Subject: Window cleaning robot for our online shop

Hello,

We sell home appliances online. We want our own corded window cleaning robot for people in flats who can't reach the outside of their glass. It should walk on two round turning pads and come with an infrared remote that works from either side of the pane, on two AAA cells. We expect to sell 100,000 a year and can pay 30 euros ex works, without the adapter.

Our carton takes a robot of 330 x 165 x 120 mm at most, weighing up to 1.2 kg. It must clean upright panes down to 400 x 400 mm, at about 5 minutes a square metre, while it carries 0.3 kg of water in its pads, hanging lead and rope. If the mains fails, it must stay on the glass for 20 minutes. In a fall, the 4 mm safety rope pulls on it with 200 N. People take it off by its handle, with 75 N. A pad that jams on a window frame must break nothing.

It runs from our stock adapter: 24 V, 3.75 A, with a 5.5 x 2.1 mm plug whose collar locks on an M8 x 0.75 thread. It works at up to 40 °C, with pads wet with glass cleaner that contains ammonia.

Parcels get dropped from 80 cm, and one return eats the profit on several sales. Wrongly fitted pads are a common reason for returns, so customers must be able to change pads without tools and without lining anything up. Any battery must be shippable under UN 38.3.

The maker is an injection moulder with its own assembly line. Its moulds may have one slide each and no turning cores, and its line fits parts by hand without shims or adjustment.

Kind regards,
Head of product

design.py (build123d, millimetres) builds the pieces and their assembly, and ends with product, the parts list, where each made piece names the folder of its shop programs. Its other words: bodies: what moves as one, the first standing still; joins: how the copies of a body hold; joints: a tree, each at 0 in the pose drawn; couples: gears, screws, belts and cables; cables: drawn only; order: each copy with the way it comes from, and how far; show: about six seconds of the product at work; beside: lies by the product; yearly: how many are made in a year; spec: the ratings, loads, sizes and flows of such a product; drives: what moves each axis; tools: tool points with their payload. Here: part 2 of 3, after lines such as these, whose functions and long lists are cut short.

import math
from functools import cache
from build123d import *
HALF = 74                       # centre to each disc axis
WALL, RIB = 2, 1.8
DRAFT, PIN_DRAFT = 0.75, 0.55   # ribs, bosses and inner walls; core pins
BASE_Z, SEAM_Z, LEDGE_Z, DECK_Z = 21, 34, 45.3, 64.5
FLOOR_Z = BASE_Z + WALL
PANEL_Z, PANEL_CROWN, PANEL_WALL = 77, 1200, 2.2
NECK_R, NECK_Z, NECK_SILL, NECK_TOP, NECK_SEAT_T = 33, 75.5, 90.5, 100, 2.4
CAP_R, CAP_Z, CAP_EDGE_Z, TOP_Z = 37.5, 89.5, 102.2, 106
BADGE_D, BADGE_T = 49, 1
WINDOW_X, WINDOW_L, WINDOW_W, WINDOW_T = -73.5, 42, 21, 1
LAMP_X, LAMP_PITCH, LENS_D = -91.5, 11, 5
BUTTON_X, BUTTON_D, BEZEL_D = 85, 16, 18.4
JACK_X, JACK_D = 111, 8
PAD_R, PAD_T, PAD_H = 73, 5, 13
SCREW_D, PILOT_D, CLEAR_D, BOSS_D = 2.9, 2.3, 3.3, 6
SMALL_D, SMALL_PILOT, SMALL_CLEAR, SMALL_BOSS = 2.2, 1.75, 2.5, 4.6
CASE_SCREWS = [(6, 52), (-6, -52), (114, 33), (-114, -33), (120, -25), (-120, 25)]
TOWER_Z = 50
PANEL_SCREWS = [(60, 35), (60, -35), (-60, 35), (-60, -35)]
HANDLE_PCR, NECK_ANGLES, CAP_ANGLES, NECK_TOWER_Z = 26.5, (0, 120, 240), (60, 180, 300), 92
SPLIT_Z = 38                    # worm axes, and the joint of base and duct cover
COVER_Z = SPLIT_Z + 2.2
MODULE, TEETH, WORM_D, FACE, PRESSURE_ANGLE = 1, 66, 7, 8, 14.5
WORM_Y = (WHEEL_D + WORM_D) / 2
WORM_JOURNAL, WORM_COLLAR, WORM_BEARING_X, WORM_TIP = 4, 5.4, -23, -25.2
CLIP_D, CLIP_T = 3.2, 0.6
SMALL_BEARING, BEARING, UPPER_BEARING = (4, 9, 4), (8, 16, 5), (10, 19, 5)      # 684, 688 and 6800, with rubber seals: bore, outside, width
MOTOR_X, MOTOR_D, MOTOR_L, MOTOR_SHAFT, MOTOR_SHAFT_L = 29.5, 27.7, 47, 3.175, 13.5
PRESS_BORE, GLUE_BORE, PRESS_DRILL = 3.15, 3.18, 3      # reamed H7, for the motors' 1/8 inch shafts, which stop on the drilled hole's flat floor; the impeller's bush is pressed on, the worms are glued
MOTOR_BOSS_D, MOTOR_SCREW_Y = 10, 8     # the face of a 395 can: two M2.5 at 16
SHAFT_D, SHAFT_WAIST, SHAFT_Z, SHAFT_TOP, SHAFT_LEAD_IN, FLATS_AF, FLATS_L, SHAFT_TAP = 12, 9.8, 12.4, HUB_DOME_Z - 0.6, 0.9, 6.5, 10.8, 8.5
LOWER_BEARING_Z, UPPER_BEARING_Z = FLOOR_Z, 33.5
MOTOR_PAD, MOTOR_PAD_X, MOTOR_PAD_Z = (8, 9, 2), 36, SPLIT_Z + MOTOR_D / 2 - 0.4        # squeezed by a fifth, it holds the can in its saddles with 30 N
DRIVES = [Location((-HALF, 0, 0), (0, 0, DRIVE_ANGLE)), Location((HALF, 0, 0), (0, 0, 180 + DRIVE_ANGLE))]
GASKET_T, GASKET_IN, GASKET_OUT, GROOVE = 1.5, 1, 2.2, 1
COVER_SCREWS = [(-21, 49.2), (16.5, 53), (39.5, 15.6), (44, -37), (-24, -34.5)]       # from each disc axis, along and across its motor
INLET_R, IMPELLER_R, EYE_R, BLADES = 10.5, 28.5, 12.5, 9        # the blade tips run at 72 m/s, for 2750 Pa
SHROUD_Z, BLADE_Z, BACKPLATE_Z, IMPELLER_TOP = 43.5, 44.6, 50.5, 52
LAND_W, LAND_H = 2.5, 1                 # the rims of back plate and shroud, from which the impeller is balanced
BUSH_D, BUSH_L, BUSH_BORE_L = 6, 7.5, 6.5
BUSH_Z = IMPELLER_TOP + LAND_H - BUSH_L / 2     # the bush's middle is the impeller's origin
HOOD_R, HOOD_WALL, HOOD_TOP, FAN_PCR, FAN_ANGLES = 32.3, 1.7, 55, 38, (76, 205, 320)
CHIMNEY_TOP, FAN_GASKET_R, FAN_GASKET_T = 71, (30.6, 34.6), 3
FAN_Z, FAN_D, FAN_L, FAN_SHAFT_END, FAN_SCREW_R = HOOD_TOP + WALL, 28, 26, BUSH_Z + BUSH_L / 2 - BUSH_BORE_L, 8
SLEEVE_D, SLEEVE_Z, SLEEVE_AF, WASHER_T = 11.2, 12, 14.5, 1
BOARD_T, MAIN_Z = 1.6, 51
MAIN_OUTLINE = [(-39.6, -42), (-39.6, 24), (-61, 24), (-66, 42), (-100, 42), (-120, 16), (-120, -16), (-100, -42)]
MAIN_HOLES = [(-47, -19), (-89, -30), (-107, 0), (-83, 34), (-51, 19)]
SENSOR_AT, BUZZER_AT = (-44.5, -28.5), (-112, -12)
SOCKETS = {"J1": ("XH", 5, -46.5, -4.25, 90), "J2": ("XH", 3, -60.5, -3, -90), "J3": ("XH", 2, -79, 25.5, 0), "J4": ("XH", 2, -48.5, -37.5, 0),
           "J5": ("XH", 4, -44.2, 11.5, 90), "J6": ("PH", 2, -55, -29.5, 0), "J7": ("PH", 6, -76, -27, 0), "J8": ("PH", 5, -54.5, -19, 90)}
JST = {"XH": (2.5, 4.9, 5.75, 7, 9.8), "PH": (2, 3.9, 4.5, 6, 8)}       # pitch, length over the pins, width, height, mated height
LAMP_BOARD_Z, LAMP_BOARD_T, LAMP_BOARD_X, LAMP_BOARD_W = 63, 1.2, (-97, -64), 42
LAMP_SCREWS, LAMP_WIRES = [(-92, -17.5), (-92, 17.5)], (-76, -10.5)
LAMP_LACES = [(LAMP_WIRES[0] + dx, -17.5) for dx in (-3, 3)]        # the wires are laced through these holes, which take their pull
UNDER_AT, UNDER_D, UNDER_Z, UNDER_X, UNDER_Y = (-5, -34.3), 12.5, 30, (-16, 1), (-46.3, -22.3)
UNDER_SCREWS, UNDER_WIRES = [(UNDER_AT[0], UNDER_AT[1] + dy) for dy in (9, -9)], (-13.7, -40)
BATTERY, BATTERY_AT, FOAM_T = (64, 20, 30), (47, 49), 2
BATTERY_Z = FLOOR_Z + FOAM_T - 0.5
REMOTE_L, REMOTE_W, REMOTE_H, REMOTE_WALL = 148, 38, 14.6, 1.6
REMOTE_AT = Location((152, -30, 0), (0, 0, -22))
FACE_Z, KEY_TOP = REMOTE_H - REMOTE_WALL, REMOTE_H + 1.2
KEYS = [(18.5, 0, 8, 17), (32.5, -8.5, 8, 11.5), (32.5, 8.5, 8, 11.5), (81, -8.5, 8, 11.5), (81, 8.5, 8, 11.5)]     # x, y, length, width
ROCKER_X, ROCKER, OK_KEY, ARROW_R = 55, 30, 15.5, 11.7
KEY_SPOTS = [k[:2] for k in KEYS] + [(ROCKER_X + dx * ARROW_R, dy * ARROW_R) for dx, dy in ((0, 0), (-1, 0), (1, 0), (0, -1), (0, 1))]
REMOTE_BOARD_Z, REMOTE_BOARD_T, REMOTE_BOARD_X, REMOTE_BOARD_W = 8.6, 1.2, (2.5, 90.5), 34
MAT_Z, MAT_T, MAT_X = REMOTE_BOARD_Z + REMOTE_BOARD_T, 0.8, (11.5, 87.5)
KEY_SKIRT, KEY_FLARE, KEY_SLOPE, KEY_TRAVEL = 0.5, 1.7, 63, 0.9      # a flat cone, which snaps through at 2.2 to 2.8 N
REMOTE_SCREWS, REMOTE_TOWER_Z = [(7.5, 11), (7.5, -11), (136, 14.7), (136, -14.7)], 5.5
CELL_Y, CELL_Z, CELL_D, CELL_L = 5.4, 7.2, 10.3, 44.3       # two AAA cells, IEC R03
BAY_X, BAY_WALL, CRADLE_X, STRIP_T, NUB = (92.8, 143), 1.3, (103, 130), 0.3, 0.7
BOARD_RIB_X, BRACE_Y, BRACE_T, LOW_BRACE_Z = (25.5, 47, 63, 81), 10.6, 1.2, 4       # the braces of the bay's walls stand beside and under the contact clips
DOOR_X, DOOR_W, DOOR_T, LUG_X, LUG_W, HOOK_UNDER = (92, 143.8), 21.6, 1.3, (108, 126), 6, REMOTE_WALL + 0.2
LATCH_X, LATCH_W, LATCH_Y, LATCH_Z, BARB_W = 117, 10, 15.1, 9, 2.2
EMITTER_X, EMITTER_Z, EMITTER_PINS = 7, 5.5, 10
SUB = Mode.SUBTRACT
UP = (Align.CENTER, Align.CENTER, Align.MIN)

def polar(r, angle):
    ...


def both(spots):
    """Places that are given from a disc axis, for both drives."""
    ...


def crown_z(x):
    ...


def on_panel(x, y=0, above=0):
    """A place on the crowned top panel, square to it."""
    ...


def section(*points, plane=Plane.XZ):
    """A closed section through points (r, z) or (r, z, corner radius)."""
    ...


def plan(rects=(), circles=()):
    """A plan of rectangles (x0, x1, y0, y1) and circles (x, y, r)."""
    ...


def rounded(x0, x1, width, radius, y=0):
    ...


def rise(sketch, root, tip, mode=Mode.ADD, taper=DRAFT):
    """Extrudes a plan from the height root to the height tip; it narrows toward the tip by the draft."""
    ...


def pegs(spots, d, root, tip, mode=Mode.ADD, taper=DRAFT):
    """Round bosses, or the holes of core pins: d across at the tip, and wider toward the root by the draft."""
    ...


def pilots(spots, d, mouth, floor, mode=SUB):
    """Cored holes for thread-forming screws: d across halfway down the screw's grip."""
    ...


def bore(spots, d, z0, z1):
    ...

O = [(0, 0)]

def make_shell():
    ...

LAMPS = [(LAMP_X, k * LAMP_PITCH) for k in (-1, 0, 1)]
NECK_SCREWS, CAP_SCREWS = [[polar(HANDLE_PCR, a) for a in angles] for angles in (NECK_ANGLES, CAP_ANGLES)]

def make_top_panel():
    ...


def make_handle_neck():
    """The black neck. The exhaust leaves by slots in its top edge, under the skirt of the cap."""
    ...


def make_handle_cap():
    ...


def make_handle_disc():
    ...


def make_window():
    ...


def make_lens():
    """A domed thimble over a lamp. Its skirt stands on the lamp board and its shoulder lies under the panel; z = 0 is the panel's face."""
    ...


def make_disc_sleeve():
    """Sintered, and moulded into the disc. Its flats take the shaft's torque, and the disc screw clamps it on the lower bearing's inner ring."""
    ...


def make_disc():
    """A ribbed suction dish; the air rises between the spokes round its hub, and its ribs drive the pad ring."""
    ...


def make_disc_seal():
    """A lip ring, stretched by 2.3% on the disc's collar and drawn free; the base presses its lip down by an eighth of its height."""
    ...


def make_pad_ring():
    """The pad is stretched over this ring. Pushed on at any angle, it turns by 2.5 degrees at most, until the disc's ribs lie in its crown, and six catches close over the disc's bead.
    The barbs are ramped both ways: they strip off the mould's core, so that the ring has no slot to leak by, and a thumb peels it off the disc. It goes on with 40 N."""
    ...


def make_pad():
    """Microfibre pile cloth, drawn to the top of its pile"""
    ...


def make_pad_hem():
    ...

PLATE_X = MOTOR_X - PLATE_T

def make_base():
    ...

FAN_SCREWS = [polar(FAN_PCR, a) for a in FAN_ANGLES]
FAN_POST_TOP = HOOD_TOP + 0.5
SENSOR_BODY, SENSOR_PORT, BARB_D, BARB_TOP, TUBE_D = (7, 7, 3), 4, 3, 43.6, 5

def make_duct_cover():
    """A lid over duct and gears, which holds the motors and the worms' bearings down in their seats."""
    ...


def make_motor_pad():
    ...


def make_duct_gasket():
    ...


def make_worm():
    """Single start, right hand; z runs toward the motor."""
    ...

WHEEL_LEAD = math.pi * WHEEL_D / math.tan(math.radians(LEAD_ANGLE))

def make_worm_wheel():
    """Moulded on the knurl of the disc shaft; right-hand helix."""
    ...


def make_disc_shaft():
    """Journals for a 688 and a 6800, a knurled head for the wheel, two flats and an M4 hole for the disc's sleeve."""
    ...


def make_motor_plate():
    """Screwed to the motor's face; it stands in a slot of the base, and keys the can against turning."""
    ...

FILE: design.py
# ================================================================ fan
def blade_plan(thickness):
    """Backward-curved blades."""
    with BuildLine() as camber:
        ThreePointArc(polar(EYE_R + 1.6, 0), polar(20.5, -27), polar(IMPELLER_R - 1.5, -48))
    with BuildSketch() as sketch:
        with PolarLocations(0, BLADES):
            SlotArc(camber.edge(), thickness)
    return sketch.sketch


def make_impeller_bush():
    """Knurled, moulded into the impeller, and pressed on the motor's shaft as far as its floor. It is aluminium, which the ammonia of glass cleaners doesn't crack."""
    top, fit, drill = BUSH_L / 2, PRESS_BORE / 2, PRESS_DRILL / 2
    floor = top - BUSH_BORE_L
    with BuildPart() as bush:
        revolve(section((0, -top), (BUSH_D / 2, -top), (BUSH_D / 2, top), (fit + 0.3, top), (fit, top - 0.3), (fit, floor + 0.5), (drill, floor + 0.5), (drill, floor), (0, floor)), Axis.Z)
    return bush.part


@cache
def make_impeller():
    """Welded to its shroud, it is balanced in two planes to grade G6.3, 0.03 g mm, by milling the lands on both rims."""
    r, plate, top, foot, land = BUSH_D / 2, BACKPLATE_Z - BUSH_Z, IMPELLER_TOP - BUSH_Z, 0.5 - BUSH_L / 2, IMPELLER_R - LAND_W
    with BuildPart() as impeller:
        revolve(section((r, foot), (r + 1.5, foot), (r + 1.8, plate, 1), (IMPELLER_R, plate), (IMPELLER_R, top + LAND_H), (land, top + LAND_H), (land - LAND_H, top),
                        (r + 2.1, top), (r + 2, top + LAND_H), (r, top + LAND_H)), Axis.Z)
        rise(blade_plan(1.25), plate, BLADE_Z - BUSH_Z)
    return impeller.part


@cache
def make_impeller_shroud():
    """The blades fit its grooves without play, which centres it, and are welded in by a shear joint, drawn as welded; its eye ring runs round the inlet lip of the cover."""
    top, land = BLADE_Z + 0.4, IMPELLER_R - LAND_W
    with BuildPart() as shroud:
        revolve(section((EYE_R, COVER_Z + 0.8), (EYE_R + 1.2, COVER_Z + 0.8), (EYE_R + 1.3, SHROUD_Z), (land - LAND_H, SHROUD_Z), (land, SHROUD_Z - LAND_H), (IMPELLER_R, SHROUD_Z - LAND_H),
                        (IMPELLER_R, top), (EYE_R + 0.1, top)), Axis.Z)
        rise(blade_plan(1.1), top, BLADE_Z, SUB, 0)
    return shroud.part


def flue(foot, top):
    """A length of the closed wall that leads the damp exhaust from the impeller up to the handle, past the electrics."""
    revolve(section((HOOD_R - 0.1, foot), (HOOD_R + HOOD_WALL + 0.1, foot), (HOOD_R + HOOD_WALL - 0.1, top), (HOOD_R + 0.1, top)), Axis.Z)


def ears(foot, top, r):
    rise(plan(circles=[(x, y, r) for x, y in FAN_SCREWS]), foot, top, taper=0)


@cache
def make_fan_hood():
    """The wall round the impeller, clamped between cover and fan mount; three eyes locate it on the cover's posts."""
    with BuildPart() as hood:
        flue(COVER_Z, HOOD_TOP)
        ears(COVER_Z, COVER_Z + HOOD_WALL, 4.8)
        bore(FAN_SCREWS, BOSS_D + 0.6, COVER_Z, COVER_Z + HOOD_WALL)
    return hood.part


FORK_Y, FORK_GAP, FORK_TOP, BARREL_TOP, FAN_LEAD_Z = -37, 6, DECK_Z - WALL - 0.5, FAN_Z + 9, 12


@cache
def make_fan_mount():
    """The motor's barrel, tied by six vanes to a chimney. The exhaust rises between them, cools the motor and goes through the panel's throat."""
    r, finger = FAN_D / 2, FORK_Y - FORK_GAP / 2
    with BuildPart() as vane:
        rise(plan([(r + 1, HOOD_R + 0.8, -0.8, 0.8)]), HOOD_TOP, BARREL_TOP - 1)
    with BuildPart() as mount:
        pegs(O, 2 * IMPELLER_R, HOOD_TOP, FAN_Z, taper=0)
        flue(HOOD_TOP, CHIMNEY_TOP)
        ears(HOOD_TOP, FAN_Z, 4.8)
        pegs(O, FAN_D + 3.8, FAN_Z, BARREL_TOP)
        with PolarLocations(0, 6):
            add(vane.part)
        pegs(O, FAN_D + 0.3, BARREL_TOP, FAN_Z, SUB)
        bore(O, 8.1, HOOD_TOP, FAN_Z)
        bore([(0, FAN_SCREW_R), (0, -FAN_SCREW_R)], 2.7, HOOD_TOP, FAN_Z)
        bore(FAN_SCREWS, CLEAR_D, HOOD_TOP, FAN_Z)
        bore(FAN_SCREWS, BOSS_D + 0.25, HOOD_TOP, FAN_POST_TOP)
        # a notch under the gasket passes the motor's wires; a fork keeps the leads of jack and button while the case is closed
        rise(plan([(-HOOD_R - 4, 2 - HOOD_R, -3.1, 3.1)]), CHIMNEY_TOP, FAN_Z + FAN_LEAD_Z - 0.8, SUB, 3)
        rise(plan([(-3, 3, finger - HOOD_WALL, -HOOD_R - 0.5)]), HOOD_TOP, FAN_Z, taper=0)
        rise(plan([(-3, 3, finger - HOOD_WALL, finger)]), FAN_Z, FORK_TOP)
    return mount.part


def make_fan_gasket():
    """Under the top panel; the chimney squeezes it by 30%."""
    with BuildPart() as gasket:
        Cylinder(FAN_GASKET_R[1], FAN_GASKET_T, align=UP)
        Hole(FAN_GASKET_R[0])
    return gasket.part


# ================================================================ boards and small cut pieces
def board(outline, holes, d, thickness):
    with BuildPart() as bare:
        rise(outline, 0, thickness, taper=0)
        bore(holes, d, 0, thickness)
    return bare.part


MAIN_HOLE_D, SMALL_HOLE_D, REMOTE_HOLE_D = 3.2, 2.4, SMALL_BOSS + 0.4


def make_main_board():
    return board(section(*[(x, y, 2) for x, y in MAIN_OUTLINE], plane=Plane.XY), MAIN_HOLES, MAIN_HOLE_D, BOARD_T)


def make_lamp_board():
    return board(rounded(*LAMP_BOARD_X, LAMP_BOARD_W, 2), LAMP_SCREWS + LAMP_LACES, SMALL_HOLE_D, LAMP_BOARD_T)


def make_receiver_board():
    return board(rounded(*UNDER_X, UNDER_Y[1] - UNDER_Y[0], 1.5, sum(UNDER_Y) / 2), UNDER_SCREWS, SMALL_HOLE_D, LAMP_BOARD_T)


def make_remote_board():
    return board(rounded(*REMOTE_BOARD_X, REMOTE_BOARD_W, 2), REMOTE_SCREWS[:2], REMOTE_HOLE_D, REMOTE_BOARD_T)


def make_under_window():
    with BuildPart() as window:
        Cylinder(UNDER_D / 2, WINDOW_T, align=UP)
    return window.part


FOAM_PAD = (BATTERY[0] - 4, BATTERY[1] - 4, 2)


def make_battery_pad():
    with BuildPart() as pad:
        rise(rounded(-FOAM_PAD[0] / 2, FOAM_PAD[0] / 2, *FOAM_PAD[1:]), 0, FOAM_T, taper=0)
    return pad.part


# ================================================================ remote
def remote_plan(inset=0):
    return rounded(inset, REMOTE_L - inset, REMOTE_W - 2 * inset, 4 - inset)


def key_plan(grow=0):
    with BuildSketch() as sketch:
        for x, y, length, width in KEYS:
            add(rounded(x - length / 2 - grow, x + length / 2 + grow, width + 2 * grow, 3 + grow, y))
        add(rounded(ROCKER_X - ROCKER / 2 - grow, ROCKER_X + ROCKER / 2 + grow, ROCKER + 2 * grow, 10 + grow))
    return sketch.sketch


def door_plan(grow=0):
    return rounded(DOOR_X[0] - grow, DOOR_X[1] + grow, DOOR_W + 2 * grow, 1 + grow)


@cache
def make_remote_back():
    """A black tub, whose rim frames the white face. Its inside is."""
    floor, half = REMOTE_WALL, DOOR_W / 2 + 0.4
    with BuildPart() as back:
        rise(remote_plan(), REMOTE_H, 0)
        fillet(back.edges().group_by(Axis.Z)[0], 1.2)
        rise(remote_plan(REMOTE_WALL), REMOTE_H, floor, SUB)
        rise(remote_plan(0.95), REMOTE_H, FACE_Z, SUB, 0)
        pegs(REMOTE_SCREWS, 7, floor - 0.2, REMOTE_TOWER_Z)
        # cell bay: two walls for the contacts, the door's recess, and the opening of its latch with a notch for a fingernail
        rise(plan([(BAY_X[0] - BAY_WALL, BAY_X[0], -half - 2, half + 2), (BAY_X[1], BAY_X[1] + BAY_WALL, -half - 2, half + 2)]), DOOR_T, MAT_Z, taper=PIN_DRAFT)
        rise(door_plan(0.2), 0, DOOR_T, SUB, 0)
        with BuildSketch() as mouth:
            add(door_plan(0.2))
            add(plan([(*BAY_X, -REMOTE_W, REMOTE_W)]), mode=Mode.INTERSECT)
        rise(mouth.sketch, DOOR_T, floor, SUB, 0)
        rise(plan([(LATCH_X - w / 2, LATCH_X + w / 2, 0, y) for w, y in ((LATCH_W + 0.8, LATCH_Y + 0.2), (LATCH_W - 2 * BARB_W - 0.4, LATCH_Y + 1.8))]), 0, floor, SUB, 0)
        # ribs under the board
        rise(plan([(x - 0.6, x + 0.6, -16, 16) for x in BOARD_RIB_X]), floor, REMOTE_BOARD_Z)
        rise(plan([(13.4, 14.6, s * 11 - 5, s * 11 + 5) for s in (1, -1)]), floor, REMOTE_BOARD_Z)
        # braces take the push of the cells' springs from the bay's walls, to the last rib and to the tail
        nose, tail = (BOARD_RIB_X[-1], BAY_X[0] - BAY_WALL / 2), (BAY_X[1] + BAY_WALL / 2, REMOTE_L - REMOTE_WALL / 2)
        for span, places, top in ((nose, (-BRACE_Y, 0, BRACE_Y), REMOTE_BOARD_Z), (tail, (-BRACE_Y, BRACE_Y), MAT_Z), (tail, (-CELL_Y, CELL_Y), LOW_BRACE_Z)):
            rise(plan([(*span, y - BRACE_T / 2, y + BRACE_T / 2) for y in places]), floor, top)
        pegs(REMOTE_SCREWS, 4.6, 0, REMOTE_TOWER_Z - floor, SUB)
        bore(REMOTE_SCREWS, SMALL_CLEAR, 0, REMOTE_TOWER_Z)
        with Locations((0, 0, EMITTER_Z)):
            Cylinder(2, 5, rotation=(0, 90, 0), mode=SUB)
    return back.part


@cache
def make_remote_face():
    with BuildPart() as face:
        rise(remote_plan(1.1), FACE_Z, REMOTE_H, taper=0)
        rise(key_plan(0.35), FACE_Z, REMOTE_H, SUB, 0)
        # bosses, ribs on the keymat and cradles of the cells
        pegs(REMOTE_SCREWS, SMALL_BOSS, FACE_Z, REMOTE_TOWER_Z)
        pilots(REMOTE_SCREWS, SMALL_PILOT, REMOTE_TOWER_Z, FACE_Z - 0.3)
        rise(plan([(x - 0.6, x + 0.6, -16, 16) for x in (12.1, 25.5, 73.5)]), FACE_Z, MAT_Z + MAT_T - 0.1)
        rise(plan([(x - 0.6, x + 0.6, -12, 12) for x in CRADLE_X]), FACE_Z, CELL_Z + 2.5)
        with Locations(*[(sum(BAY_X) / 2, s * CELL_Y, CELL_Z) for s in (1, -1)]):
            Cylinder(CELL_D / 2 + 0.15, CELL_L, rotation=(0, 90, 0), mode=SUB)
    return face.part


@cache
def make_keymat():
    """Each key stands on a thin skirt, and its pill closes two pads of the board. The pills are printed with carbon after moulding"""
    top, run, plumb = MAT_Z + MAT_T, math.tan(math.radians(KEY_SLOPE)), KEY_SKIRT / math.sin(math.radians(KEY_SLOPE))
    skirt, inside = top + KEY_FLARE / run, KEY_FLARE - 0.25
    knee, roof = top + 0.25 / run - plumb, skirt + 0.4 / run - plumb
    with BuildPart() as mat:
        rise(rounded(*MAT_X, REMOTE_BOARD_W, 1), MAT_Z, top, taper=0)
        rise(key_plan(KEY_FLARE), top, skirt, taper=KEY_SLOPE)
        rise(key_plan(), skirt, KEY_TOP)
        fillet(mat.edges().group_by(Axis.Z)[-1], 0.5)
        rise(key_plan(inside), MAT_Z, knee, SUB, 0)
        rise(key_plan(inside), knee, roof, SUB, KEY_SLOPE)
        pegs(KEY_SPOTS, 4, roof, MAT_Z + KEY_TRAVEL)
        rise(rounded(ROCKER_X - OK_KEY / 2 - 0.5, ROCKER_X + OK_KEY / 2 + 0.5, OK_KEY + 1, 6.5) - rounded(ROCKER_X - OK_KEY / 2 + 0.5, ROCKER_X + OK_KEY / 2 - 0.5, OK_KEY - 1, 5.5),
             KEY_TOP, roof + 0.7, SUB, 0)
    return mat.part


BARB_X = [LATCH_X + s * (LATCH_W - BARB_W) / 2 for s in (1, -1)]


def across_door(x, width, *points):
    """A section (y, z), extruded along the door."""
    extrude(section(*points, plane=Plane.YZ.offset(x)), amount=width / 2, both=True)


@cache
def make_battery_door():
    """Two lugs hook under one side of the opening; on the other a fingernail presses the U-shaped latch back with 4 N."""
    edge, y, z = DOOR_W / 2, LATCH_Y, HOOK_UNDER
    with BuildPart() as latch:
        across_door(LATCH_X, LATCH_W, (edge - 0.2, 0), (edge + 1.05, 0), (edge + 1.15, LATCH_Z - 1, 0.5), (y - 1.7, LATCH_Z - 1, 0.5), (y - 1, 0), (y, 0), (y - 0.8, LATCH_Z, 1.2),
                    (edge + 0.15, LATCH_Z, 1.2), (edge + 0.05, DOOR_T), (edge - 0.2, DOOR_T))
        for x in BARB_X:
            across_door(x, BARB_W, (y - 0.6, z), (y + 0.9, z), (y + 0.9, z + 0.4), (y - 0.6, z + 2.8))
        across_door(LATCH_X, LATCH_W - 2 * BARB_W - 1.2, (y - 0.5, 0), (y + 0.6, 0), (y + 0.6, 1), (y - 0.5, 1))
        rise(plan([(LATCH_X - LATCH_W / 2, LATCH_X + LATCH_W / 2, 0, REMOTE_W)]), 0, LATCH_Z + 1, Mode.INTERSECT)
    with BuildPart() as door:
        rise(door_plan(), 0, DOOR_T, taper=0)
        add(latch.part)
        for x in LUG_X:
            across_door(x, LUG_W, (1.5 - edge, DOOR_T), (1.4 - edge, z + 1.1), (-1.8 - edge, z + 1), (-1.8 - edge, z), (-edge, z), (-edge, DOOR_T))
        rise(plan([(a - 0.5, a + 0.5, -8, 8) for a in CRADLE_X]), DOOR_T, CELL_Z - CELL_D / 2 - 0.25)
    return door.part


# ================================================================ bought parts
def pan_screw(d, length, head_d, head_h, pointed):
    tip = [(0.1 * d, -length), (d / 2, 0.8 * d - length)] if pointed else [(0.39 * d, -length), (d / 2, 0.12 * d - length)]
    with BuildPart() as screw:
        revolve(section((0, -length), *tip, (d / 2, 0), (head_d / 2, 0), (head_d / 2, head_h, 0.5 * head_h), (0, head_h)), Axis.Z)
        with Locations((0, 0, head_h)):
            for angle in (0, 90):
                Box(0.5 * head_d, 0.12 * head_d, head_h, rotation=(0, 0, angle), mode=SUB)
    return screw.part


def ring(inner, outer, height):
    with BuildPart() as part:
        Cylinder(outer / 2, height, align=UP)
        Hole(inner / 2)
    return part.part


def bearing_rings(d, outside, width):
    """Inner ring, and outer ring with its seals."""
    race = d + 0.325 * (outside - d) if d > 5 else d + 1.6
    lip = (outside - (race - d)) / 2
    with BuildPart() as outer:
        revolve(section((race / 2 + 0.1, 0.3), (lip, 0.3), (lip, 0), (outside / 2, 0), (outside / 2, width), (lip, width), (lip, width - 0.3), (race / 2 + 0.1, width - 0.3)), Axis.Z)
    return ring(d, race, width), outer.part


def make_clip():
    with BuildPart() as clip:
        add(ring(CLIP_D, 7, CLIP_T))
        with Locations((3, 0, 0)):
            Box(6, 2.7, CLIP_T, align=UP, mode=SUB)
    return clip.part


def can(d, length, boss_d, boss_l, tail):
    """A motor's case, from its face at z = 0 back to z = length, with two tapped holes. Its tail is open, so that the fan's shaft is backed while the bush is pressed on."""
    r, shaft = d / 2, MOTOR_SHAFT / 2 + 0.03
    with BuildPart() as case:
        revolve(section((shaft, -boss_l), (boss_d / 2, -boss_l, 0.4), (boss_d / 2, 0), (r, 0, 1), (r, length, 1), (5, length), (5, length + tail, 0.4), (shaft, length + tail),
                        (shaft, length - 5), (r - 4, length - 5), (r - 4, 5), (shaft, 5)), Axis.Z)
        bore([(MOTOR_SCREW_Y, 0), (-MOTOR_SCREW_Y, 0)], 2.5, 0, 4.5)
    return case.part


def rotor(d, length, out, tail):
    r, shaft = d / 2 - 4.4, MOTOR_SHAFT / 2
    with BuildPart() as part:
        revolve(section((0, -out), (shaft - 0.3, -out), (shaft, 0.7 - out), (shaft, 5.1), (3, 5.1), (3, 7), (r, 7), (r, length - 8), (3, length - 8), (3, length - 5.1), (shaft, length - 5.1),
                        (shaft, length + tail), (0, length + tail)), Axis.Z)
    return part.part


TERMINAL_Y, MOTOR_TAIL, FAN_TAIL = 10, 3, 0.8


def make_drive_motor():
    with BuildPart() as motor:
        add(can(MOTOR_D, MOTOR_L, MOTOR_BOSS_D, 2.5, MOTOR_TAIL))
        with Locations((TERMINAL_Y, 0, MOTOR_L), (-TERMINAL_Y, 0, MOTOR_L)):
            Box(0.5, 2.8, 4.5, align=UP)
    return motor.part


def make_fan_motor():
    with BuildPart() as motor:
        add(can(FAN_D, FAN_L, 8, 1.5, FAN_TAIL))
        with Locations((0, FAN_D / 2, FAN_LEAD_Z)):
            Box(7, 4, 4)
    return motor.part


def make_battery():
    with BuildPart() as pack:
        Box(*BATTERY, align=UP)
        fillet(pack.edges(), 1.5)
    return pack.part


BUTTON_DEPTH, BUTTON_PINS, JACK_DEPTH, JACK_PINS, NUT_T = 14, 3, 13, 2.3, 2


def make_button():
    """Panel switch with an M16 x 1 barrel; z = 0 is the panel's face."""
    r = BUTTON_D / 2
    with BuildPart() as body:
        revolve(section((0, -BUTTON_DEPTH), (r - 1.5, -BUTTON_DEPTH), (r - 1.5, -9), (r, -9), (r, 0), (BEZEL_D / 2, 0), (BEZEL_D / 2, 0.5), (7.2, 1.9), (6.4, 1.9), (6.4, -4.5), (0, -4.5)), Axis.Z)
        with Locations((0, BUTTON_PINS, -BUTTON_DEPTH - 3), (0, -BUTTON_PINS, -BUTTON_DEPTH - 3)):
            Box(2.5, 0.5, 3, align=UP)
    return body.part


def make_button_cap():
    with BuildPart() as cap:
        revolve(section((0, -3), (6.3, -3), (6.3, 2, 0.5), (4.8, 2.2), (4.5, 1.9), (0, 1.7)), Axis.Z)
    return cap.part


def make_jack():
    """Socket for a 5.5 x 2.1 barrel plug; the plug's collar locks on its M8 x 0.75 thread."""
    r, under = JACK_D / 2, -PANEL_WALL
    with BuildPart() as jack:
        revolve(section((0, -JACK_DEPTH), (4.5, -JACK_DEPTH), (4.5, under - 2), (5.5, under - 2), (5.5, under), (r, under), (r, 5.6), (r - 0.4, 6), (2.85, 6), (2.85, -4), (1, -4), (1, 4.5, 0.6), (0, 4.5)), Axis.Z)
        with Locations((0, JACK_PINS, -JACK_DEPTH - 3), (0, -JACK_PINS, -JACK_DEPTH - 3)):
            Box(2.5, 0.5, 3, align=UP)
    return jack.part


def panel_nut(d, across):
    corner = across / math.sqrt(3)
    with BuildPart() as nut:
        with BuildSketch():
            RegularPolygon(corner, 6)
            Circle(d / 2, mode=SUB)
        extrude(amount=NUT_T)
        revolve(section((across / 2 - 0.1, NUT_T), (corner + 0.1, NUT_T), (corner + 0.1, NUT_T - 0.6)), Axis.Z, mode=SUB)
    return nut.part


def jst_size(series, ways):
    pitch, ends, width, height, mated = JST[series]
    return pitch * (ways - 1) + ends, width, height, mated


@cache
def jst_socket(series, ways):
    length, width, height, _ = jst_size(series, ways)
    with BuildPart() as socket:
        Box(length, width, height, align=UP)
        with Locations((0, 0, 1.8)):
            Box(length - 1.4, width - 1.4, height, align=UP, mode=SUB)
        with Locations((0, width / 2, 3)):      # keyway
            Box(1.4, 2, height, align=UP, mode=SUB)
    return socket.part


@cache
def jst_plug(series, ways):
    length, width, height, mated = jst_size(series, ways)
    with BuildPart() as plug:
        with Locations((0, 0, 1.8)):
            Box(length - 1.4, width - 1.36, mated - 1.8, align=UP)
        with Locations((0, 0, mated - 1)):
            Box(length - 0.2, width - 1.36, 1, align=UP)
        with Locations((0, width / 2 - 0.6, 3.3)):      # key
            Box(1.2, 1, mated - 3.3, align=UP)
    return plug.part


def make_pressure_sensor():
    """It hangs under the main board; z = 0 is its seat."""
    with BuildPart() as sensor:
        with Locations((0, 0, -SENSOR_BODY[2])):
            Box(*SENSOR_BODY, align=UP)
        pegs(O, BARB_D, -SENSOR_BODY[2], -SENSOR_BODY[2] - SENSOR_PORT, taper=0)
        bore(O, 1.2, -SENSOR_BODY[2] - SENSOR_PORT, -SENSOR_BODY[2])
    return sensor.part


def make_cell():
    r = CELL_D / 2
    with BuildPart() as cell:
        revolve(section((0, 0), (r - 0.4, 0), (r, 0.5), (r, CELL_L - 1.7), (r - 0.4, CELL_L - 1.2), (1.85, CELL_L - 1.2), (1.85, CELL_L), (0, CELL_L)), Axis.Z)
    return cell.part


SPRING_L = BAY_X[1] - BAY_X[0] - 2 * STRIP_T - NUB - CELL_L


def cell_contact(width, spring=None, nub=None, tab=False):
    """A clip that pinches a wall of the cell bay, drawn free; x = 0 is the wall's face, and the cells lie toward +x."""
    t, w = STRIP_T, BAY_WALL
    with BuildPart() as contact:
        extrude(section((0, 3.2), (t, 3.2), (t, MAT_Z + t), (-w - t, MAT_Z + t), (0.25 - w - t, 4.5), (0.25 - w, 4.5), (-w, MAT_Z), (0, MAT_Z)), amount=width / 2, both=True)
        if tab:
            with Locations((-w - 2, 0, MAT_Z)):
                Box(3.6, 2.5, t, align=UP)
        if nub is not None:
            with Locations(Location((t, nub, CELL_Z), (0, 90, 0))):
                Cone(2.2, 1.5, NUB, align=UP)
        if spring is not None:
            with Locations(Location((t, spring, CELL_Z), (0, 90, 0))):
                Cone(2.8, 1.8, SPRING_L, align=UP)
                Cone(2.3, 1.3, SPRING_L, align=UP, mode=SUB)
    return contact.part


def make_emitter():
    """A 3 mm infrared diode whose leads are bent up to the remote's board."""
    with BuildPart() as emitter:
        revolve(section((EMITTER_X - 5.2, EMITTER_Z), (EMITTER_X, EMITTER_Z), (EMITTER_X, EMITTER_Z + 1.9), (EMITTER_X - 1, EMITTER_Z + 1.9), (EMITTER_X - 1, EMITTER_Z + 1.5),
                        (EMITTER_X - 5.2, EMITTER_Z + 1.5, 1.4)), Axis((0, 0, EMITTER_Z), (1, 0, 0)))
        x, z = EMITTER_PINS, EMITTER_Z
        for y in (-1.27, 1.27):
            extrude(section((EMITTER_X - 0.5, z - 0.25), (x + 0.25, z - 0.25), (x + 0.25, REMOTE_BOARD_Z), (x - 0.25, REMOTE_BOARD_Z), (x - 0.25, z + 0.25), (EMITTER_X - 0.5, z + 0.25),
                            plane=Plane.XZ.offset(y)), amount=0.25, both=True)
    return emitter.part


# ================================================================ places
OVER = Rot(180, 0, 0)       # a screw that goes in from below
MAIN_TOP = MAIN_Z + BOARD_T
LENSES = ("Yellow lens", "Red lens", "Blue lens")
TUBE_Z = (COVER_Z + 0.3, MAIN_Z - SENSOR_BODY[2] - 0.3)


def on_worm(drive, x, turn=-90):
    """A place on a worm's axis, with z toward the motor."""
    return drive * Location((x, WORM_Y, SPLIT_Z), (0, 90, 0)) * Rot(0, 0, turn)


def on_socket(ref):
    return Location((*SOCKETS[ref][2:4], MAIN_TOP), (0, 0, SOCKETS[ref][4]))


if __name__ == "__main__":
    disc, sleeve, seal, pad_ring, pad, hem = make_disc(), make_disc_sleeve(), make_disc_seal(), make_pad_ring(), make_pad(), make_pad_hem()
    shaft, wheel, worm, plate, clip, foam = make_disc_shaft(), make_worm_wheel(), make_worm(), make_motor_plate(), make_clip(), make_battery_pad()
    motor, armature, cell = make_drive_motor(), rotor(MOTOR_D, MOTOR_L, MOTOR_SHAFT_L, MOTOR_TAIL), make_cell()
    (inner_688, outer_688), (inner_6800, outer_6800), (inner_684, outer_684) = bearing_rings(*BEARING), bearing_rings(*UPPER_BEARING), bearing_rings(*SMALL_BEARING)
    screw, short_screw, small_screw = pan_screw(SCREW_D, 9.5, 5.5, 2.4, True), pan_screw(SCREW_D, 6.5, 5.5, 2.4, True), pan_screw(SMALL_D, 6.5, 4.2, 1.8, True)
    motor_screw, fan_motor_screw = pan_screw(2.5, 4, 5, 2.1, False), pan_screw(2.5, 6, 5, 2.1, False)
    disc_screw, washer, motor_pad = pan_screw(4, 8, 8, 3.1, False), ring(4.3, 12, WASHER_T), make_motor_pad()
    assembly = Compound(children=[
        Location() * make_base(),  # Base-1
        Location() * make_shell(),  # Shell-1
        Location() * make_top_panel(),  # Top panel-1
        Location() * make_handle_neck(),  # Handle neck-1
        Location() * make_handle_cap(),  # Handle cap-1
        Pos(0, 0, TOP_Z - BADGE_T) * make_handle_disc(),  # Handle disc-1
        on_panel(WINDOW_X, above=-WINDOW_T) * make_window(),  # Window-1

        Pos(*LAMPS[0], crown_z(LAMP_X)) * make_lens(),  # Yellow lens-1
        Pos(*LAMPS[1], crown_z(LAMP_X)) * make_lens(),  # Red lens-1
        Pos(*LAMPS[2], crown_z(LAMP_X)) * make_lens(),  # Blue lens-1
        on_panel(BUTTON_X) * make_button(),  # Power switch-1
        on_panel(BUTTON_X) * make_button_cap(),  # Power button-1
        on_panel(BUTTON_X, above=-PANEL_WALL - 0.02) * OVER * panel_nut(BUTTON_D, 19),  # Switch nut-1
        on_panel(JACK_X) * make_jack(),  # DC jack-1
        on_panel(JACK_X) * Rot(0, 0, 30) * panel_nut(JACK_D, 11),  # Jack nut-1
        *[Pos(x, y, TOWER_Z - WALL) * OVER * screw for x, y in CASE_SCREWS],  # Case screw
        *[Pos(x, y, DECK_Z - WALL) * OVER * screw for x, y in PANEL_SCREWS],  # Panel screw
        *[Pos(x, y, NECK_Z - NECK_SEAT_T) * OVER * screw for x, y in NECK_SCREWS],  # Neck screw
        *[Pos(x, y, NECK_TOWER_Z - WALL) * OVER * screw for x, y in CAP_SCREWS],  # Cap screw
        *[d * pad for d in DRIVES],  # Pad
        *[d * Pos(0, 0, PAD_H) * hem for d in DRIVES],  # Pad hem
        *[d * pad_ring for d in DRIVES],  # Pad ring
        *[d * disc for d in DRIVES],  # Disc
        *[d * sleeve for d in DRIVES],  # Disc sleeve
        *[d * seal for d in DRIVES],  # Disc seal
        *[d * Pos(0, 0, SLEEVE_Z - WASHER_T) * washer for d in DRIVES],  # Disc washer
        *[d * Pos(0, 0, SLEEVE_Z - WASHER_T) * OVER * disc_screw for d in DRIVES],  # Disc screw
        *[d * Pos(0, 0, SHAFT_Z) * shaft for d in DRIVES],  # Disc shaft
        *[d * Pos(0, 0, SPLIT_Z) * wheel for d in DRIVES],  # Worm wheel
        *[d * Pos(0, 0, LOWER_BEARING_Z) * inner_688 for d in DRIVES],  # Shaft bearing inner
        *[d * Pos(0, 0, LOWER_BEARING_Z) * outer_688 for d in DRIVES],  # Shaft bearing outer
        *[d * Pos(0, 0, UPPER_BEARING_Z) * inner_6800 for d in DRIVES],  # Upper bearing inner
        *[d * Pos(0, 0, UPPER_BEARING_Z) * outer_6800 for d in DRIVES],  # Upper bearing outer
        *[on_worm(d, 0, 90) * worm for d in DRIVES],  # Worm
        *[on_worm(d, WORM_BEARING_X) * inner_684 for d in DRIVES],  # Worm bearing inner
        *[on_worm(d, WORM_BEARING_X) * outer_684 for d in DRIVES],  # Worm bearing outer
        *[on_worm(d, WORM_BEARING_X - CLIP_T) * clip for d in DRIVES],  # Worm clip
        *[on_worm(d, MOTOR_X) * motor for d in DRIVES],  # Drive motor
        *[on_worm(d, MOTOR_X) * armature for d in DRIVES],  # Drive rotor
        *[on_worm(d, PLATE_X, 90) * plate for d in DRIVES],  # Motor plate
        *[on_worm(d, PLATE_X) * Pos(s * MOTOR_SCREW_Y, 0) * OVER * motor_screw for d in DRIVES for s in (1, -1)],  # Motor screw
        Location() * make_duct_cover(),  # Duct cover-1
        Pos(0, 0, SPLIT_Z + GROOVE - GASKET_T) * make_duct_gasket(),  # Duct gasket-1
        *[d * Pos(MOTOR_PAD_X, WORM_Y, MOTOR_PAD_Z) * motor_pad for d in DRIVES],  # Motor pad
        *[Pos(x, y, COVER_Z) * screw for x, y in both(COVER_SCREWS)],  # Cover screw
        Location() * make_fan_hood(),  # Fan hood-1
        Location() * make_fan_mount(),  # Fan mount-1
        Pos(0, 0, NECK_Z - NECK_SEAT_T - FAN_GASKET_T) * make_fan_gasket(),  # Fan gasket-1
        Pos(0, 0, BUSH_Z) * make_impeller(),  # Impeller-1
        Pos(0, 0, BUSH_Z) * make_impeller_bush(),  # Impeller bush-1
        Location() * make_impeller_shroud(),  # Impeller shroud-1
        Location((0, 0, FAN_Z), (0, 0, 90)) * make_fan_motor(),  # Fan motor-1
        Pos(0, 0, FAN_Z) * rotor(FAN_D, FAN_L, FAN_Z - FAN_SHAFT_END, FAN_TAIL),  # Fan rotor-1
        *[Pos(0, s * FAN_SCREW_R, HOOD_TOP) * OVER * fan_motor_screw for s in (1, -1)],  # Fan motor screw
        *[Pos(x, y, FAN_Z) * screw for x, y in FAN_SCREWS],  # Fan screw
        Pos(0, 0, MAIN_Z) * make_main_board(),  # Main board-1
        *[Pos(x, y, MAIN_TOP) * short_screw for x, y in MAIN_HOLES],  # Board screw
        Pos(*SENSOR_AT, MAIN_Z) * make_pressure_sensor(),  # Pressure sensor-1
        Pos(*SENSOR_AT, TUBE_Z[0]) * ring(BARB_D - 0.2, TUBE_D, TUBE_Z[1] - TUBE_Z[0]),  # Pressure tube-1
        on_socket("J1") * jst_socket(*SOCKETS["J1"][:2]),  # Supply socket-1
        on_socket("J1") * jst_plug(*SOCKETS["J1"][:2]),  # Supply plug-1
        on_socket("J2") * jst_socket("XH", 3),  # Battery socket-1
        on_socket("J2") * jst_plug("XH", 3),  # Battery plug-1
        *[on_socket(j) * jst_socket("XH", 2) for j in ("J3", "J4")],  # Motor socket
        *[on_socket(j) * jst_plug("XH", 2) for j in ("J3", "J4")],  # Motor plug
        on_socket("J5") * jst_socket("XH", 4),  # Fan socket-1
        on_socket("J5") * jst_plug("XH", 4),  # Fan plug-1
        on_socket("J6") * jst_socket("PH", 2),  # Switch socket-1
        on_socket("J6") * jst_plug("PH", 2),  # Switch plug-1
        on_socket("J7") * jst_socket("PH", 6),  # Lamp socket-1
        on_socket("J7") * jst_plug("PH", 6),  # Lamp plug-1
        on_socket("J8") * jst_socket("PH", 5),  # Receiver socket-1
        on_socket("J8") * jst_plug("PH", 5),  # Receiver plug-1
        Pos(0, 0, LAMP_BOARD_Z) * make_lamp_board(),  # Lamp board-1
        *[Pos(x, y, LAMP_BOARD_Z) * OVER * small_screw for x, y in LAMP_SCREWS],  # Lamp screw
        Pos(0, 0, UNDER_Z) * make_receiver_board(),  # Receiver board-1
        *[Pos(x, y, UNDER_Z + LAMP_BOARD_T) * small_screw for x, y in UNDER_SCREWS],  # Receiver screw
        Pos(*UNDER_AT, BASE_Z) * make_under_window(),  # Under window-1
        Pos(*BATTERY_AT, BATTERY_Z) * make_battery(),  # Battery pack-1
        *[Pos(*BATTERY_AT, z) * foam for z in (FLOOR_Z, BATTERY_Z + BATTERY[2])],  # Battery pad
        REMOTE_AT * make_remote_back(),  # Remote back-1
        REMOTE_AT * make_remote_face(),  # Remote face-1
        REMOTE_AT * make_keymat(),  # Keymat-1
        REMOTE_AT * make_battery_door(),  # Battery door-1
        REMOTE_AT * Pos(0, 0, REMOTE_BOARD_Z) * make_remote_board(),  # Remote board-1
        REMOTE_AT * make_emitter(),  # Infrared diode-1
        REMOTE_AT * Pos(BAY_X[0], CELL_Y) * cell_contact(8, nub=0, tab=True),  # Plus contact-1
        REMOTE_AT * Pos(BAY_X[0], -CELL_Y) * cell_contact(8, spring=0, tab=True),  # Minus contact-1
        REMOTE_AT * Pos(BAY_X[1], 0) * Rot(0, 0, 180) * cell_contact(19, spring=-CELL_Y, nub=CELL_Y),  # Bridge contact-1
        *[REMOTE_AT * Location((x, y, CELL_Z), (0, turn, 0)) * cell for x, y, turn in ((BAY_X[1] - STRIP_T - SPRING_L, CELL_Y, -90), (BAY_X[0] + STRIP_T + SPRING_L, -CELL_Y, 90))],  # Remote cell
        *[REMOTE_AT * Pos(x, y, REMOTE_TOWER_Z - REMOTE_WALL) * OVER * small_screw for x, y in REMOTE_SCREWS],  # Remote screw
    ])


# ================================================================ product
TOP, BELOW = [0, 0, 1], [0, 0, -1]


def at(place, *point):
    return [round(v, 3) for v in (place * Pos(*point)).position]


def way(place, *direction):
    return [round(b - a, 4) for a, b in zip(place.position, (place * Pos(*direction)).position)]


def all_of(name, count):
    return [f"{name}-{k + 1}" for k in range(count)]


def made(folder, material, finish, **more):
    return {"folder": folder, "material": material, "finish": finish, **more}


def bought(name, finish, material, grams, **more):
    return {"bought": name, "finish": finish, "material": material, "grams": grams, **more}


def thread(male, d, pitch, start, end):
    return {"male": male, "d": d, "pitch": pitch, "from": list(start), "to": list(end)}


def put(copies, side=TOP, travel=40, **more):
    return {"put": copies if isinstance(copies, list) else [copies], "from": side, "travel": travel, **more}


def group(name, first, *steps):
    return {"group": name, "steps": [{"put": first if isinstance(first, list) else [first]}, *steps]}


def lead(d, colour, start, *points):
    """A wire in the body: start and the last point are (place, direction), and it runs smoothly through the others."""
    spots = [Vector(*start[0]), *[Vector(*p) for p in points[:-1]], Vector(*points[-1][0])]
    ways = [Vector(*start[1]), *[(b - a).normalized() + (c - b).normalized() for a, b, c in zip(spots, spots[1:], spots[2:])], Vector(*points[-1][1])]
    return {"d": d, "finish": colour + " plastic", "through": [["body", [round(v, 2) for v in p], [round(v, 3) for v in w.normalized()]] for p, w in zip(spots, ways)]}


def bundle(d, colours, starts, path, ends, across=None, first=None):
    """Wires that run side by side along one path, so many across."""
    across, spots = across or len(colours), [Vector(*starts[0][0]), *[Vector(*p) for p in path], Vector(*ends[0][0])]
    sides = [(c - a).cross(Vector(0, 0, 1)).normalized() for a, c in zip(spots, spots[2:])]
    wires = []
    for k, colour in enumerate(colours):
        aside, up = (k % across - (across - 1) / 2) * (d + 0.1), (k // across - (len(colours) // across - 1) / 2) * (d + 0.1)
        wires.append(lead(d, colour, starts[k], *(first[k] if first else []), *[tuple(p + side * aside + Vector(0, 0, up)) for p, side in zip(spots[1:], sides)], ends[k]))
    return wires


def laced(k):
    """The way of a lamp wire from its solder hole, over and down through the board."""
    (x, y), (dx, dy) = LAMP_LACES[k // 3], polar(0.55, 210 - 120 * (k % 3))
    return [((LAMP_WIRES[0] + 2 * k - 5 + x + dx) / 2, (LAMP_WIRES[1] + y + dy) / 2, LAMP_BOARD_Z + 5.5), *[(x + dx, y + dy, LAMP_BOARD_Z + dz) for dz in (2.5, 0.6, -1)], (x + dx - 0.5, y + dy + 3.5, LAMP_BOARD_Z - 5)]


def plug(ref, along=0):
    """Where a wire enters the plug of that socket."""
    return at(on_socket(ref), along, 0, JST[SOCKETS[ref][0]][4]), BELOW


def terminal(k, side):
    return at(on_worm(DRIVES[k], MOTOR_X), side * TERMINAL_Y, 0, MOTOR_L + 3), TOP


def under_panel(x, y, depth):
    return at(on_panel(x), 0, y, -depth - 3), BELOW


PLUGS = {"Supply": "XH 5", "Battery": "XH 3", "Motor": "XH 2", "Fan": "XH 4", "Switch": "PH 2", "Lamp": "PH 6", "Receiver": "PH 5"}
SOCKET_COPIES, PLUG_COPIES = [[f"{name} {kind}-1" for name in PLUGS] + [f"Motor {kind}-2"] for kind in ("socket", "plug")]
TOP_PLUGS = ["Supply plug-1", "Switch plug-1", "Lamp plug-1"]
DRIVE_MOTOR = "DC motor RS-395 with 1/8 inch shaft, 24 V 17 W, 4200 rpm at 38 mN m"
FAN_MOTOR = "brushless fan motor 10-26 V 35 W, wound for 25000 rpm at 12 V, two ball bearings, with speed-regulating driver (3 A limit) and speed output"
SWITCH = "push button switch 16 mm, momentary, 36 V 2 A"
MOTOR_THREADS = [thread(False, 2.5, 0.45, (s * MOTOR_SCREW_Y, 0, 0), (s * MOTOR_SCREW_Y, 0, 4.5)) for s in (1, -1)]
WHITE, BLACK = "#f1eeee plastic", "#141414 plastic"
SCREWS = {"Case screw": 6, "Panel screw": 4, "Neck screw": 3, "Cap screw": 3, "Cover screw": 10, "Fan screw": 3}


def disc_copies(k):
    names = ("Pad", "Pad hem", "Pad ring", "Disc", "Disc sleeve", "Disc seal", "Disc washer", "Disc screw", "Disc shaft", "Worm wheel", "Shaft bearing inner", "Upper bearing inner")
    return [f"{name}-{k}" for name in names]


def rotor_copies(k):
    return [f"{name}-{k}" for name in ("Drive rotor", "Worm", "Worm bearing inner", "Worm clip")]


def drive_joins(k):
    pairs = [("Pad hem", "Pad", "sew"), ("Pad ring", "Disc", "snap"), ("Disc", "Disc sleeve", "overmould"), ("Worm wheel", "Disc shaft", "overmould"),
             ("Worm", "Drive rotor", "glue"), ("Worm clip", "Worm", "snap"), ("Shaft bearing inner", "Disc shaft", "press"), ("Upper bearing inner", "Disc shaft", "press"),
             ("Pad", "Pad ring", "press"), ("Disc seal", "Disc", "press"),      # both are stretched on by hand, and come off again
             ("Disc screw", "Disc shaft", "glue")]                              # thread lock, as on the motors' screws
    return [[f"{a}-{k}", f"{b}-{k}", how] for a, b, how in pairs] + [[f"{name} bearing outer-{k}", "Base-1", "press"] for name in ("Shaft", "Upper")] \
        + [[f"Motor pad-{k}", "Duct cover-1", "glue"]] + [[f"Motor screw-{n}", f"Drive motor-{k}", "glue"] for n in (2 * k - 1, 2 * k)]


def drive_steps(k):
    """The motor with its worm is laid in first; the wheel then slides down into mesh along its helix, and the lower bearing is pressed in by both rings, with the shaft's head backed."""
    drive = DRIVES[k - 1]
    front = way(drive, -1, 0, 0)
    return [group(f"motor {k}", [f"Drive motor-{k}", f"Drive rotor-{k}"], put(f"Motor plate-{k}", front, 20), put([f"Motor screw-{2 * k - 1}", f"Motor screw-{2 * k}"], front, 20),
                  put(f"Worm-{k}", front, 20), put([f"Worm bearing inner-{k}", f"Worm bearing outer-{k}"], front, 10), put(f"Worm clip-{k}", way(drive, 0, 1, 0), 10)),
            put(f"@motor {k}"),
            group(f"shaft {k}", f"Disc shaft-{k}", put(f"Worm wheel-{k}", TOP, 20), put([f"Upper bearing inner-{k}", f"Upper bearing outer-{k}"], BELOW, 30)),
            put(f"@shaft {k}", lead=round(WHEEL_LEAD), at=at(drive, 0, 0, SPLIT_Z)), put([f"Shaft bearing inner-{k}", f"Shaft bearing outer-{k}"], BELOW, 20)]


def disc_steps(k):
    return [group(f"disc {k}", f"Disc sleeve-{k}", put(f"Disc-{k}", TOP, 20), put(f"Disc seal-{k}", TOP, 10)), put(f"@disc {k}", BELOW, 20),
            put(f"Disc washer-{k}", BELOW, 10), put(f"Disc screw-{k}", BELOW, 20),
            group(f"pad {k}", f"Pad ring-{k}", put(f"Pad-{k}", BELOW, 15), put(f"Pad hem-{k}", TOP, 10)), put(f"@pad {k}", BELOW, 20)]


product = {
    "name": "Window cleaning robot",
    "yearly": 100000,
    "pieces": {
        "Base": made("base", "ABS", BLACK),
        "Shell": made("shell", "ABS", WHITE),
        "Top panel": made("top_panel", "ABS", WHITE),
        "Handle neck": made("handle_neck", "ABS", BLACK),
        "Handle cap": made("handle_cap", "ABS", WHITE),
        "Handle disc": made("handle_disc", "acrylic", "#0c0c0c plastic"),
        "Window": made("window", "PC", "#0c0c0c plastic"),
        "Under window": made("under_window", "PC", "clear"),
        **{name: made("lens", "PC", colour + " plastic") for name, colour in zip(LENSES, ("#e8c032", "#ee5560", "#7f9cf5"))},
        "Pad": made("pad", "felt", "#a39f9b felt"),        # microfibre pile cloth
        "Pad hem": made("pad_hem", "fabric", "#a39f9b felt"),
        "Pad ring": made("pad_ring", "PP", BLACK),
        "Disc": made("disc", "ABS", BLACK),
        "Disc sleeve": made("disc_sleeve", "sintered stainless steel", "steel"),
        "Disc seal": made("disc_seal", "silicone", "#303030 rubber"),
        "Disc shaft": made("disc_shaft", "free-cutting steel 11SMnPb30", "zinc steel", threads=[thread(False, 4, 0.7, (0, 0, 0), (0, 0, SHAFT_TAP))]),
        "Worm wheel": made("worm_wheel", "acetal (POM)", "#f0ead8 plastic"),
        "Worm": made("worm", "stainless steel 303", "steel"),
        "Motor plate": made("motor_plate", "galvanised steel DX51D", "zinc steel"),
        "Duct cover": made("duct_cover", "ABS", "#3a3c40 plastic"),
        "Duct gasket": made("duct_gasket", "foam", "#202020 foam"),
        "Motor pad": made("motor_pad", "rubber EPDM", "#181818 rubber"),
        "Fan gasket": made("fan_gasket", "foam", "#202020 foam"),
        "Fan hood": made("fan_hood", "PA6-GF30", "#26282b plastic"),
        "Fan mount": made("fan_mount", "PA6-GF30", "#26282b plastic"),
        "Impeller": made("impeller", "PA6-GF30", "#cfc8b4 plastic"),
        "Impeller bush": made("impeller_bush", "aluminium 6061-T6", "aluminium"),
        "Impeller shroud": made("impeller_shroud", "PA6-GF30", "#cfc8b4 plastic"),
        "Battery pad": made("battery_pad", "foam", "#202020 foam"),
        "Main board": made("main_board", "FR4", "green"),
        "Lamp board": made("lamp_board", "FR4", "green"),
        "Receiver board": made("receiver_board", "FR4", "green"),
        "Remote board": made("remote_board", "FR4", "green"),
        "Remote back": made("remote_back", "ABS", BLACK),
        "Remote face": made("remote_face", "ABS", WHITE),
        "Keymat": made("keymat", "silicone", "#161616 rubber"),
        "Battery door": made("battery_door", "ABS", BLACK),
        "Drive motor": bought(DRIVE_MOTOR, "zinc steel", "steel", 60, threads=MOTOR_THREADS),
        "Drive rotor": bought(DRIVE_MOTOR, "steel", "steel", 28),
        "Fan motor": bought(FAN_MOTOR, "aluminium", "aluminium", 42, threads=MOTOR_THREADS),
        "Fan rotor": bought(FAN_MOTOR, "steel", "steel", 16),
        "Battery pack": bought("lithium-ion battery pack 4S 14.8 V 900 mAh, 5 A discharge, with protection board and thermistor", "#2a62c4 plastic", "plastic", 84),
        "Power switch": bought(SWITCH, "#1c1c1c plastic", "plastic", 5, threads=[thread(True, BUTTON_D, 1, (0, 0, 0), (0, 0, -9))]),
        "Power button": bought(SWITCH, "#242424 plastic", "plastic", 1),
        "Switch nut": bought("panel nut M16x1", "nickel", "brass", 1.9, threads=[thread(False, BUTTON_D, 1, (0, 0, 0), (0, 0, NUT_T))]),
        "DC jack": bought("DC jack 5.5 x 2.1, 24 V 5 A, rear mounting, M8x0.75", "nickel", "brass", 5, threads=[thread(True, JACK_D, 0.75, (0, 0, 6), (0, 0, -PANEL_WALL))]),
        "Jack nut": bought("panel nut M8x0.75", "nickel", "brass", 0.9, threads=[thread(False, JACK_D, 0.75, (0, 0, 0), (0, 0, NUT_T))]),
        "Pressure sensor": bought("pressure sensor XGZP6859D, -10 to 0 kPa, 3.3 V", BLACK, "plastic", 0.4),
        "Pressure tube": bought("silicone tube 2.8 x 5", "#e6e6e0 rubber", "silicone", 0.1),
        **{f"{name} {kind}": bought(f"JST {size}-way {kind}", "#f4f0e2 plastic", "plastic", 0.4) for name, size in PLUGS.items() for kind in ("socket", "plug")},
        **{f"Shaft bearing {part}": {"bought": "BEARING 688"} for part in ("inner", "outer")},
        **{f"Upper bearing {part}": {"bought": "BEARING 6800"} for part in ("inner", "outer")},
        **{f"Worm bearing {part}": {"bought": "BEARING 684"} for part in ("inner", "outer")},
        "Worm clip": {"bought": "DIN6799 3.2"},
        "Disc screw": {"bought": "ISO7045 M4x8"},
        "Disc washer": bought("large washer ISO 7093 M4, 12 x 1", "zinc steel", "steel", 0.8),
        "Motor screw": {"bought": "ISO7045 M2.5x4"},
        "Fan motor screw": {"bought": "ISO7045 M2.5x6"},
        **{name: {"bought": "TAPPING 2.9x9.5"} for name in SCREWS},
        "Board screw": {"bought": "TAPPING 2.9x6.5"},
        **{name: {"bought": "TAPPING 2.2x6.5"} for name in ("Lamp screw", "Receiver screw", "Remote screw")},
        "Infrared diode": bought("infrared LED 3 mm, 940 nm, 50 mA", "clear", "plastic", 0.1),
        "Plus contact": bought("AAA battery contact clip, plus, with solder tab", "nickel", "steel", 0.3, flexible=True),
        "Minus contact": bought("AAA battery contact clip with spring, free length 8, with solder tab", "nickel", "steel", 0.4, flexible=True),
        "Bridge contact": bought("AAA double battery contact clip with spring, free length 8", "nickel", "steel", 0.7, flexible=True),
        "Remote cell": {"bought": "CELL AAA"},
    },
    "bodies": {
        "lamp disc": disc_copies(1),
        "body": [f"{name}-1" for name in ("Base", "Shell", "Top panel", "Handle neck", "Handle cap", "Handle disc", "Window", "Under window", *LENSES, "Power switch", "Switch nut", "DC jack", "Jack nut",
                                          "Duct cover", "Duct gasket", "Fan hood", "Fan mount", "Fan gasket", "Fan motor", "Main board", "Lamp board", "Receiver board", "Pressure sensor", "Pressure tube", "Battery pack")]
        + [copy for name, count in {**SCREWS, "Shaft bearing outer": 2, "Upper bearing outer": 2, "Worm bearing outer": 2, "Drive motor": 2, "Motor plate": 2, "Motor pad": 2, "Motor screw": 4,
                                    "Fan motor screw": 2, "Board screw": len(MAIN_HOLES), "Lamp screw": 2, "Receiver screw": 2, "Battery pad": 2}.items() for copy in all_of(name, count)] + SOCKET_COPIES + PLUG_COPIES,
        "jack disc": disc_copies(2),
        "lamp rotor": rotor_copies(1),
        "jack rotor": rotor_copies(2),
        "fan": ["Fan rotor-1", "Impeller bush-1", "Impeller-1", "Impeller shroud-1"],
        "button": ["Power button-1"],
    },
    "joins": [*drive_joins(1), *drive_joins(2),
              ["Handle disc-1", "Handle cap-1", "glue"], ["Window-1", "Top panel-1", "glue"], ["Under window-1", "Base-1", "glue"], ["Duct gasket-1", "Duct cover-1", "glue"],
              ["Fan gasket-1", "Top panel-1", "glue"], ["Battery pad-1", "Base-1", "glue"], ["Battery pad-2", "Battery pack-1", "glue"], *[[copy, "Fan motor-1", "glue"] for copy in all_of("Fan motor screw", 2)],
              ["Impeller shroud-1", "Impeller-1", "weld"], ["Impeller-1", "Impeller bush-1", "overmould"], ["Impeller bush-1", "Fan rotor-1", "press"],
              ["Pressure tube-1", "Duct cover-1", "press"], ["Pressure tube-1", "Pressure sensor-1", "press"],
              *[[copy, "Main board-1", "solder"] for copy in SOCKET_COPIES + ["Pressure sensor-1"]],
              *[[a, b, "press"] for a, b in zip(PLUG_COPIES, SOCKET_COPIES)],       # the plugs hold by their friction latches, and pull out by hand
              *[[f"{name}-1", "Remote board-1", "solder"] for name in ("Infrared diode", "Plus contact", "Minus contact")],
              *[[f"{name} contact-1", "Remote back-1", "clamp"] for name in ("Plus", "Minus", "Bridge")], ["Battery door-1", "Remote back-1", "snap"]],
    "joints": [
        {"name": "lamp disc", "type": "hinge", "on": "lamp disc", "moves": "body", "at": [-HALF, 0, SPLIT_Z], "axis": BELOW},
        {"name": "jack disc", "type": "hinge", "on": "body", "moves": "jack disc", "at": [HALF, 0, SPLIT_Z], "axis": TOP},
        *[{"name": f"{end} rotor", "type": "hinge", "on": "body", "moves": f"{end} rotor", "at": at(d, 0, WORM_Y, SPLIT_Z), "axis": way(d, 1, 0, 0)} for end, d in zip(("lamp", "jack"), DRIVES)],
        {"name": "fan", "type": "hinge", "on": "body", "moves": "fan", "at": [0, 0, FAN_Z], "axis": TOP},
        {"name": "button", "type": "slide", "on": "body", "moves": "button", "at": at(on_panel(BUTTON_X), 0, 0, 0), "axis": way(on_panel(BUTTON_X), 0, 0, -1), "range": [0, 1.5]},
    ],
    # At rest both pads stand on the pane and the bridges short the motors, so no worm has to lock.
    "couples": [{"follows": f"{end} rotor", "drive": f"{end} disc", "ratio": TEETH, "between": [f"Worm-{k}", f"Worm wheel-{k}"]} for k, end in ((1, "lamp"), (2, "jack"))],
    # 38 mN m x 66 x 0.64 (worm) = 1.6 N m at 64 rpm and 1 A; the drivers' limit of 1.65 A gives 2.6 N m.
    # Wiping asks 38 N x 66 mm x friction, and 0.1 N m for the seal: 1.2 N m at 0.45, where the disc makes 70 rpm. Over 0.6, on dry glass, the controller lowers the suction.
    # On an upright pane a level swing asks 0.8 N m, and 1.2 with the payload; the wiping disc turns against the swing, so that its friction carries most of that.
    # At the first slip the controller stops the wiping disc, so that both pads hold.
    # A disc wipes half of the time: its mesh then loses 3.3 W and its motor 3.7 W in the mean at the rated torque, and walls and bleed air (0.45 W/K) keep the gear pocket under 60 C. The teeth run hotter; by how much is to be tested.
    # The fan's peak is that of its run-up; at speed its driver takes 3 A at most.
    "drives": [*[{"joint": f"{end} disc", "by": [f"Drive motor-{k}", f"Drive rotor-{k}"], "rated": 1.6, "peak": 2.5, "speed": 380} for k, end in ((1, "lamp"), (2, "jack"))],
               {"joint": "fan", "by": ["Fan motor-1", "Fan rotor-1"], "rated": 0.011, "peak": 0.025, "speed": 150000}],
    "tools": [{"on": "Pad-2", "at": [HALF, 0, 0], "payload_kg": 0.3}],       # it carries only the water in its pads, its lead and its rope, here all at the far pad
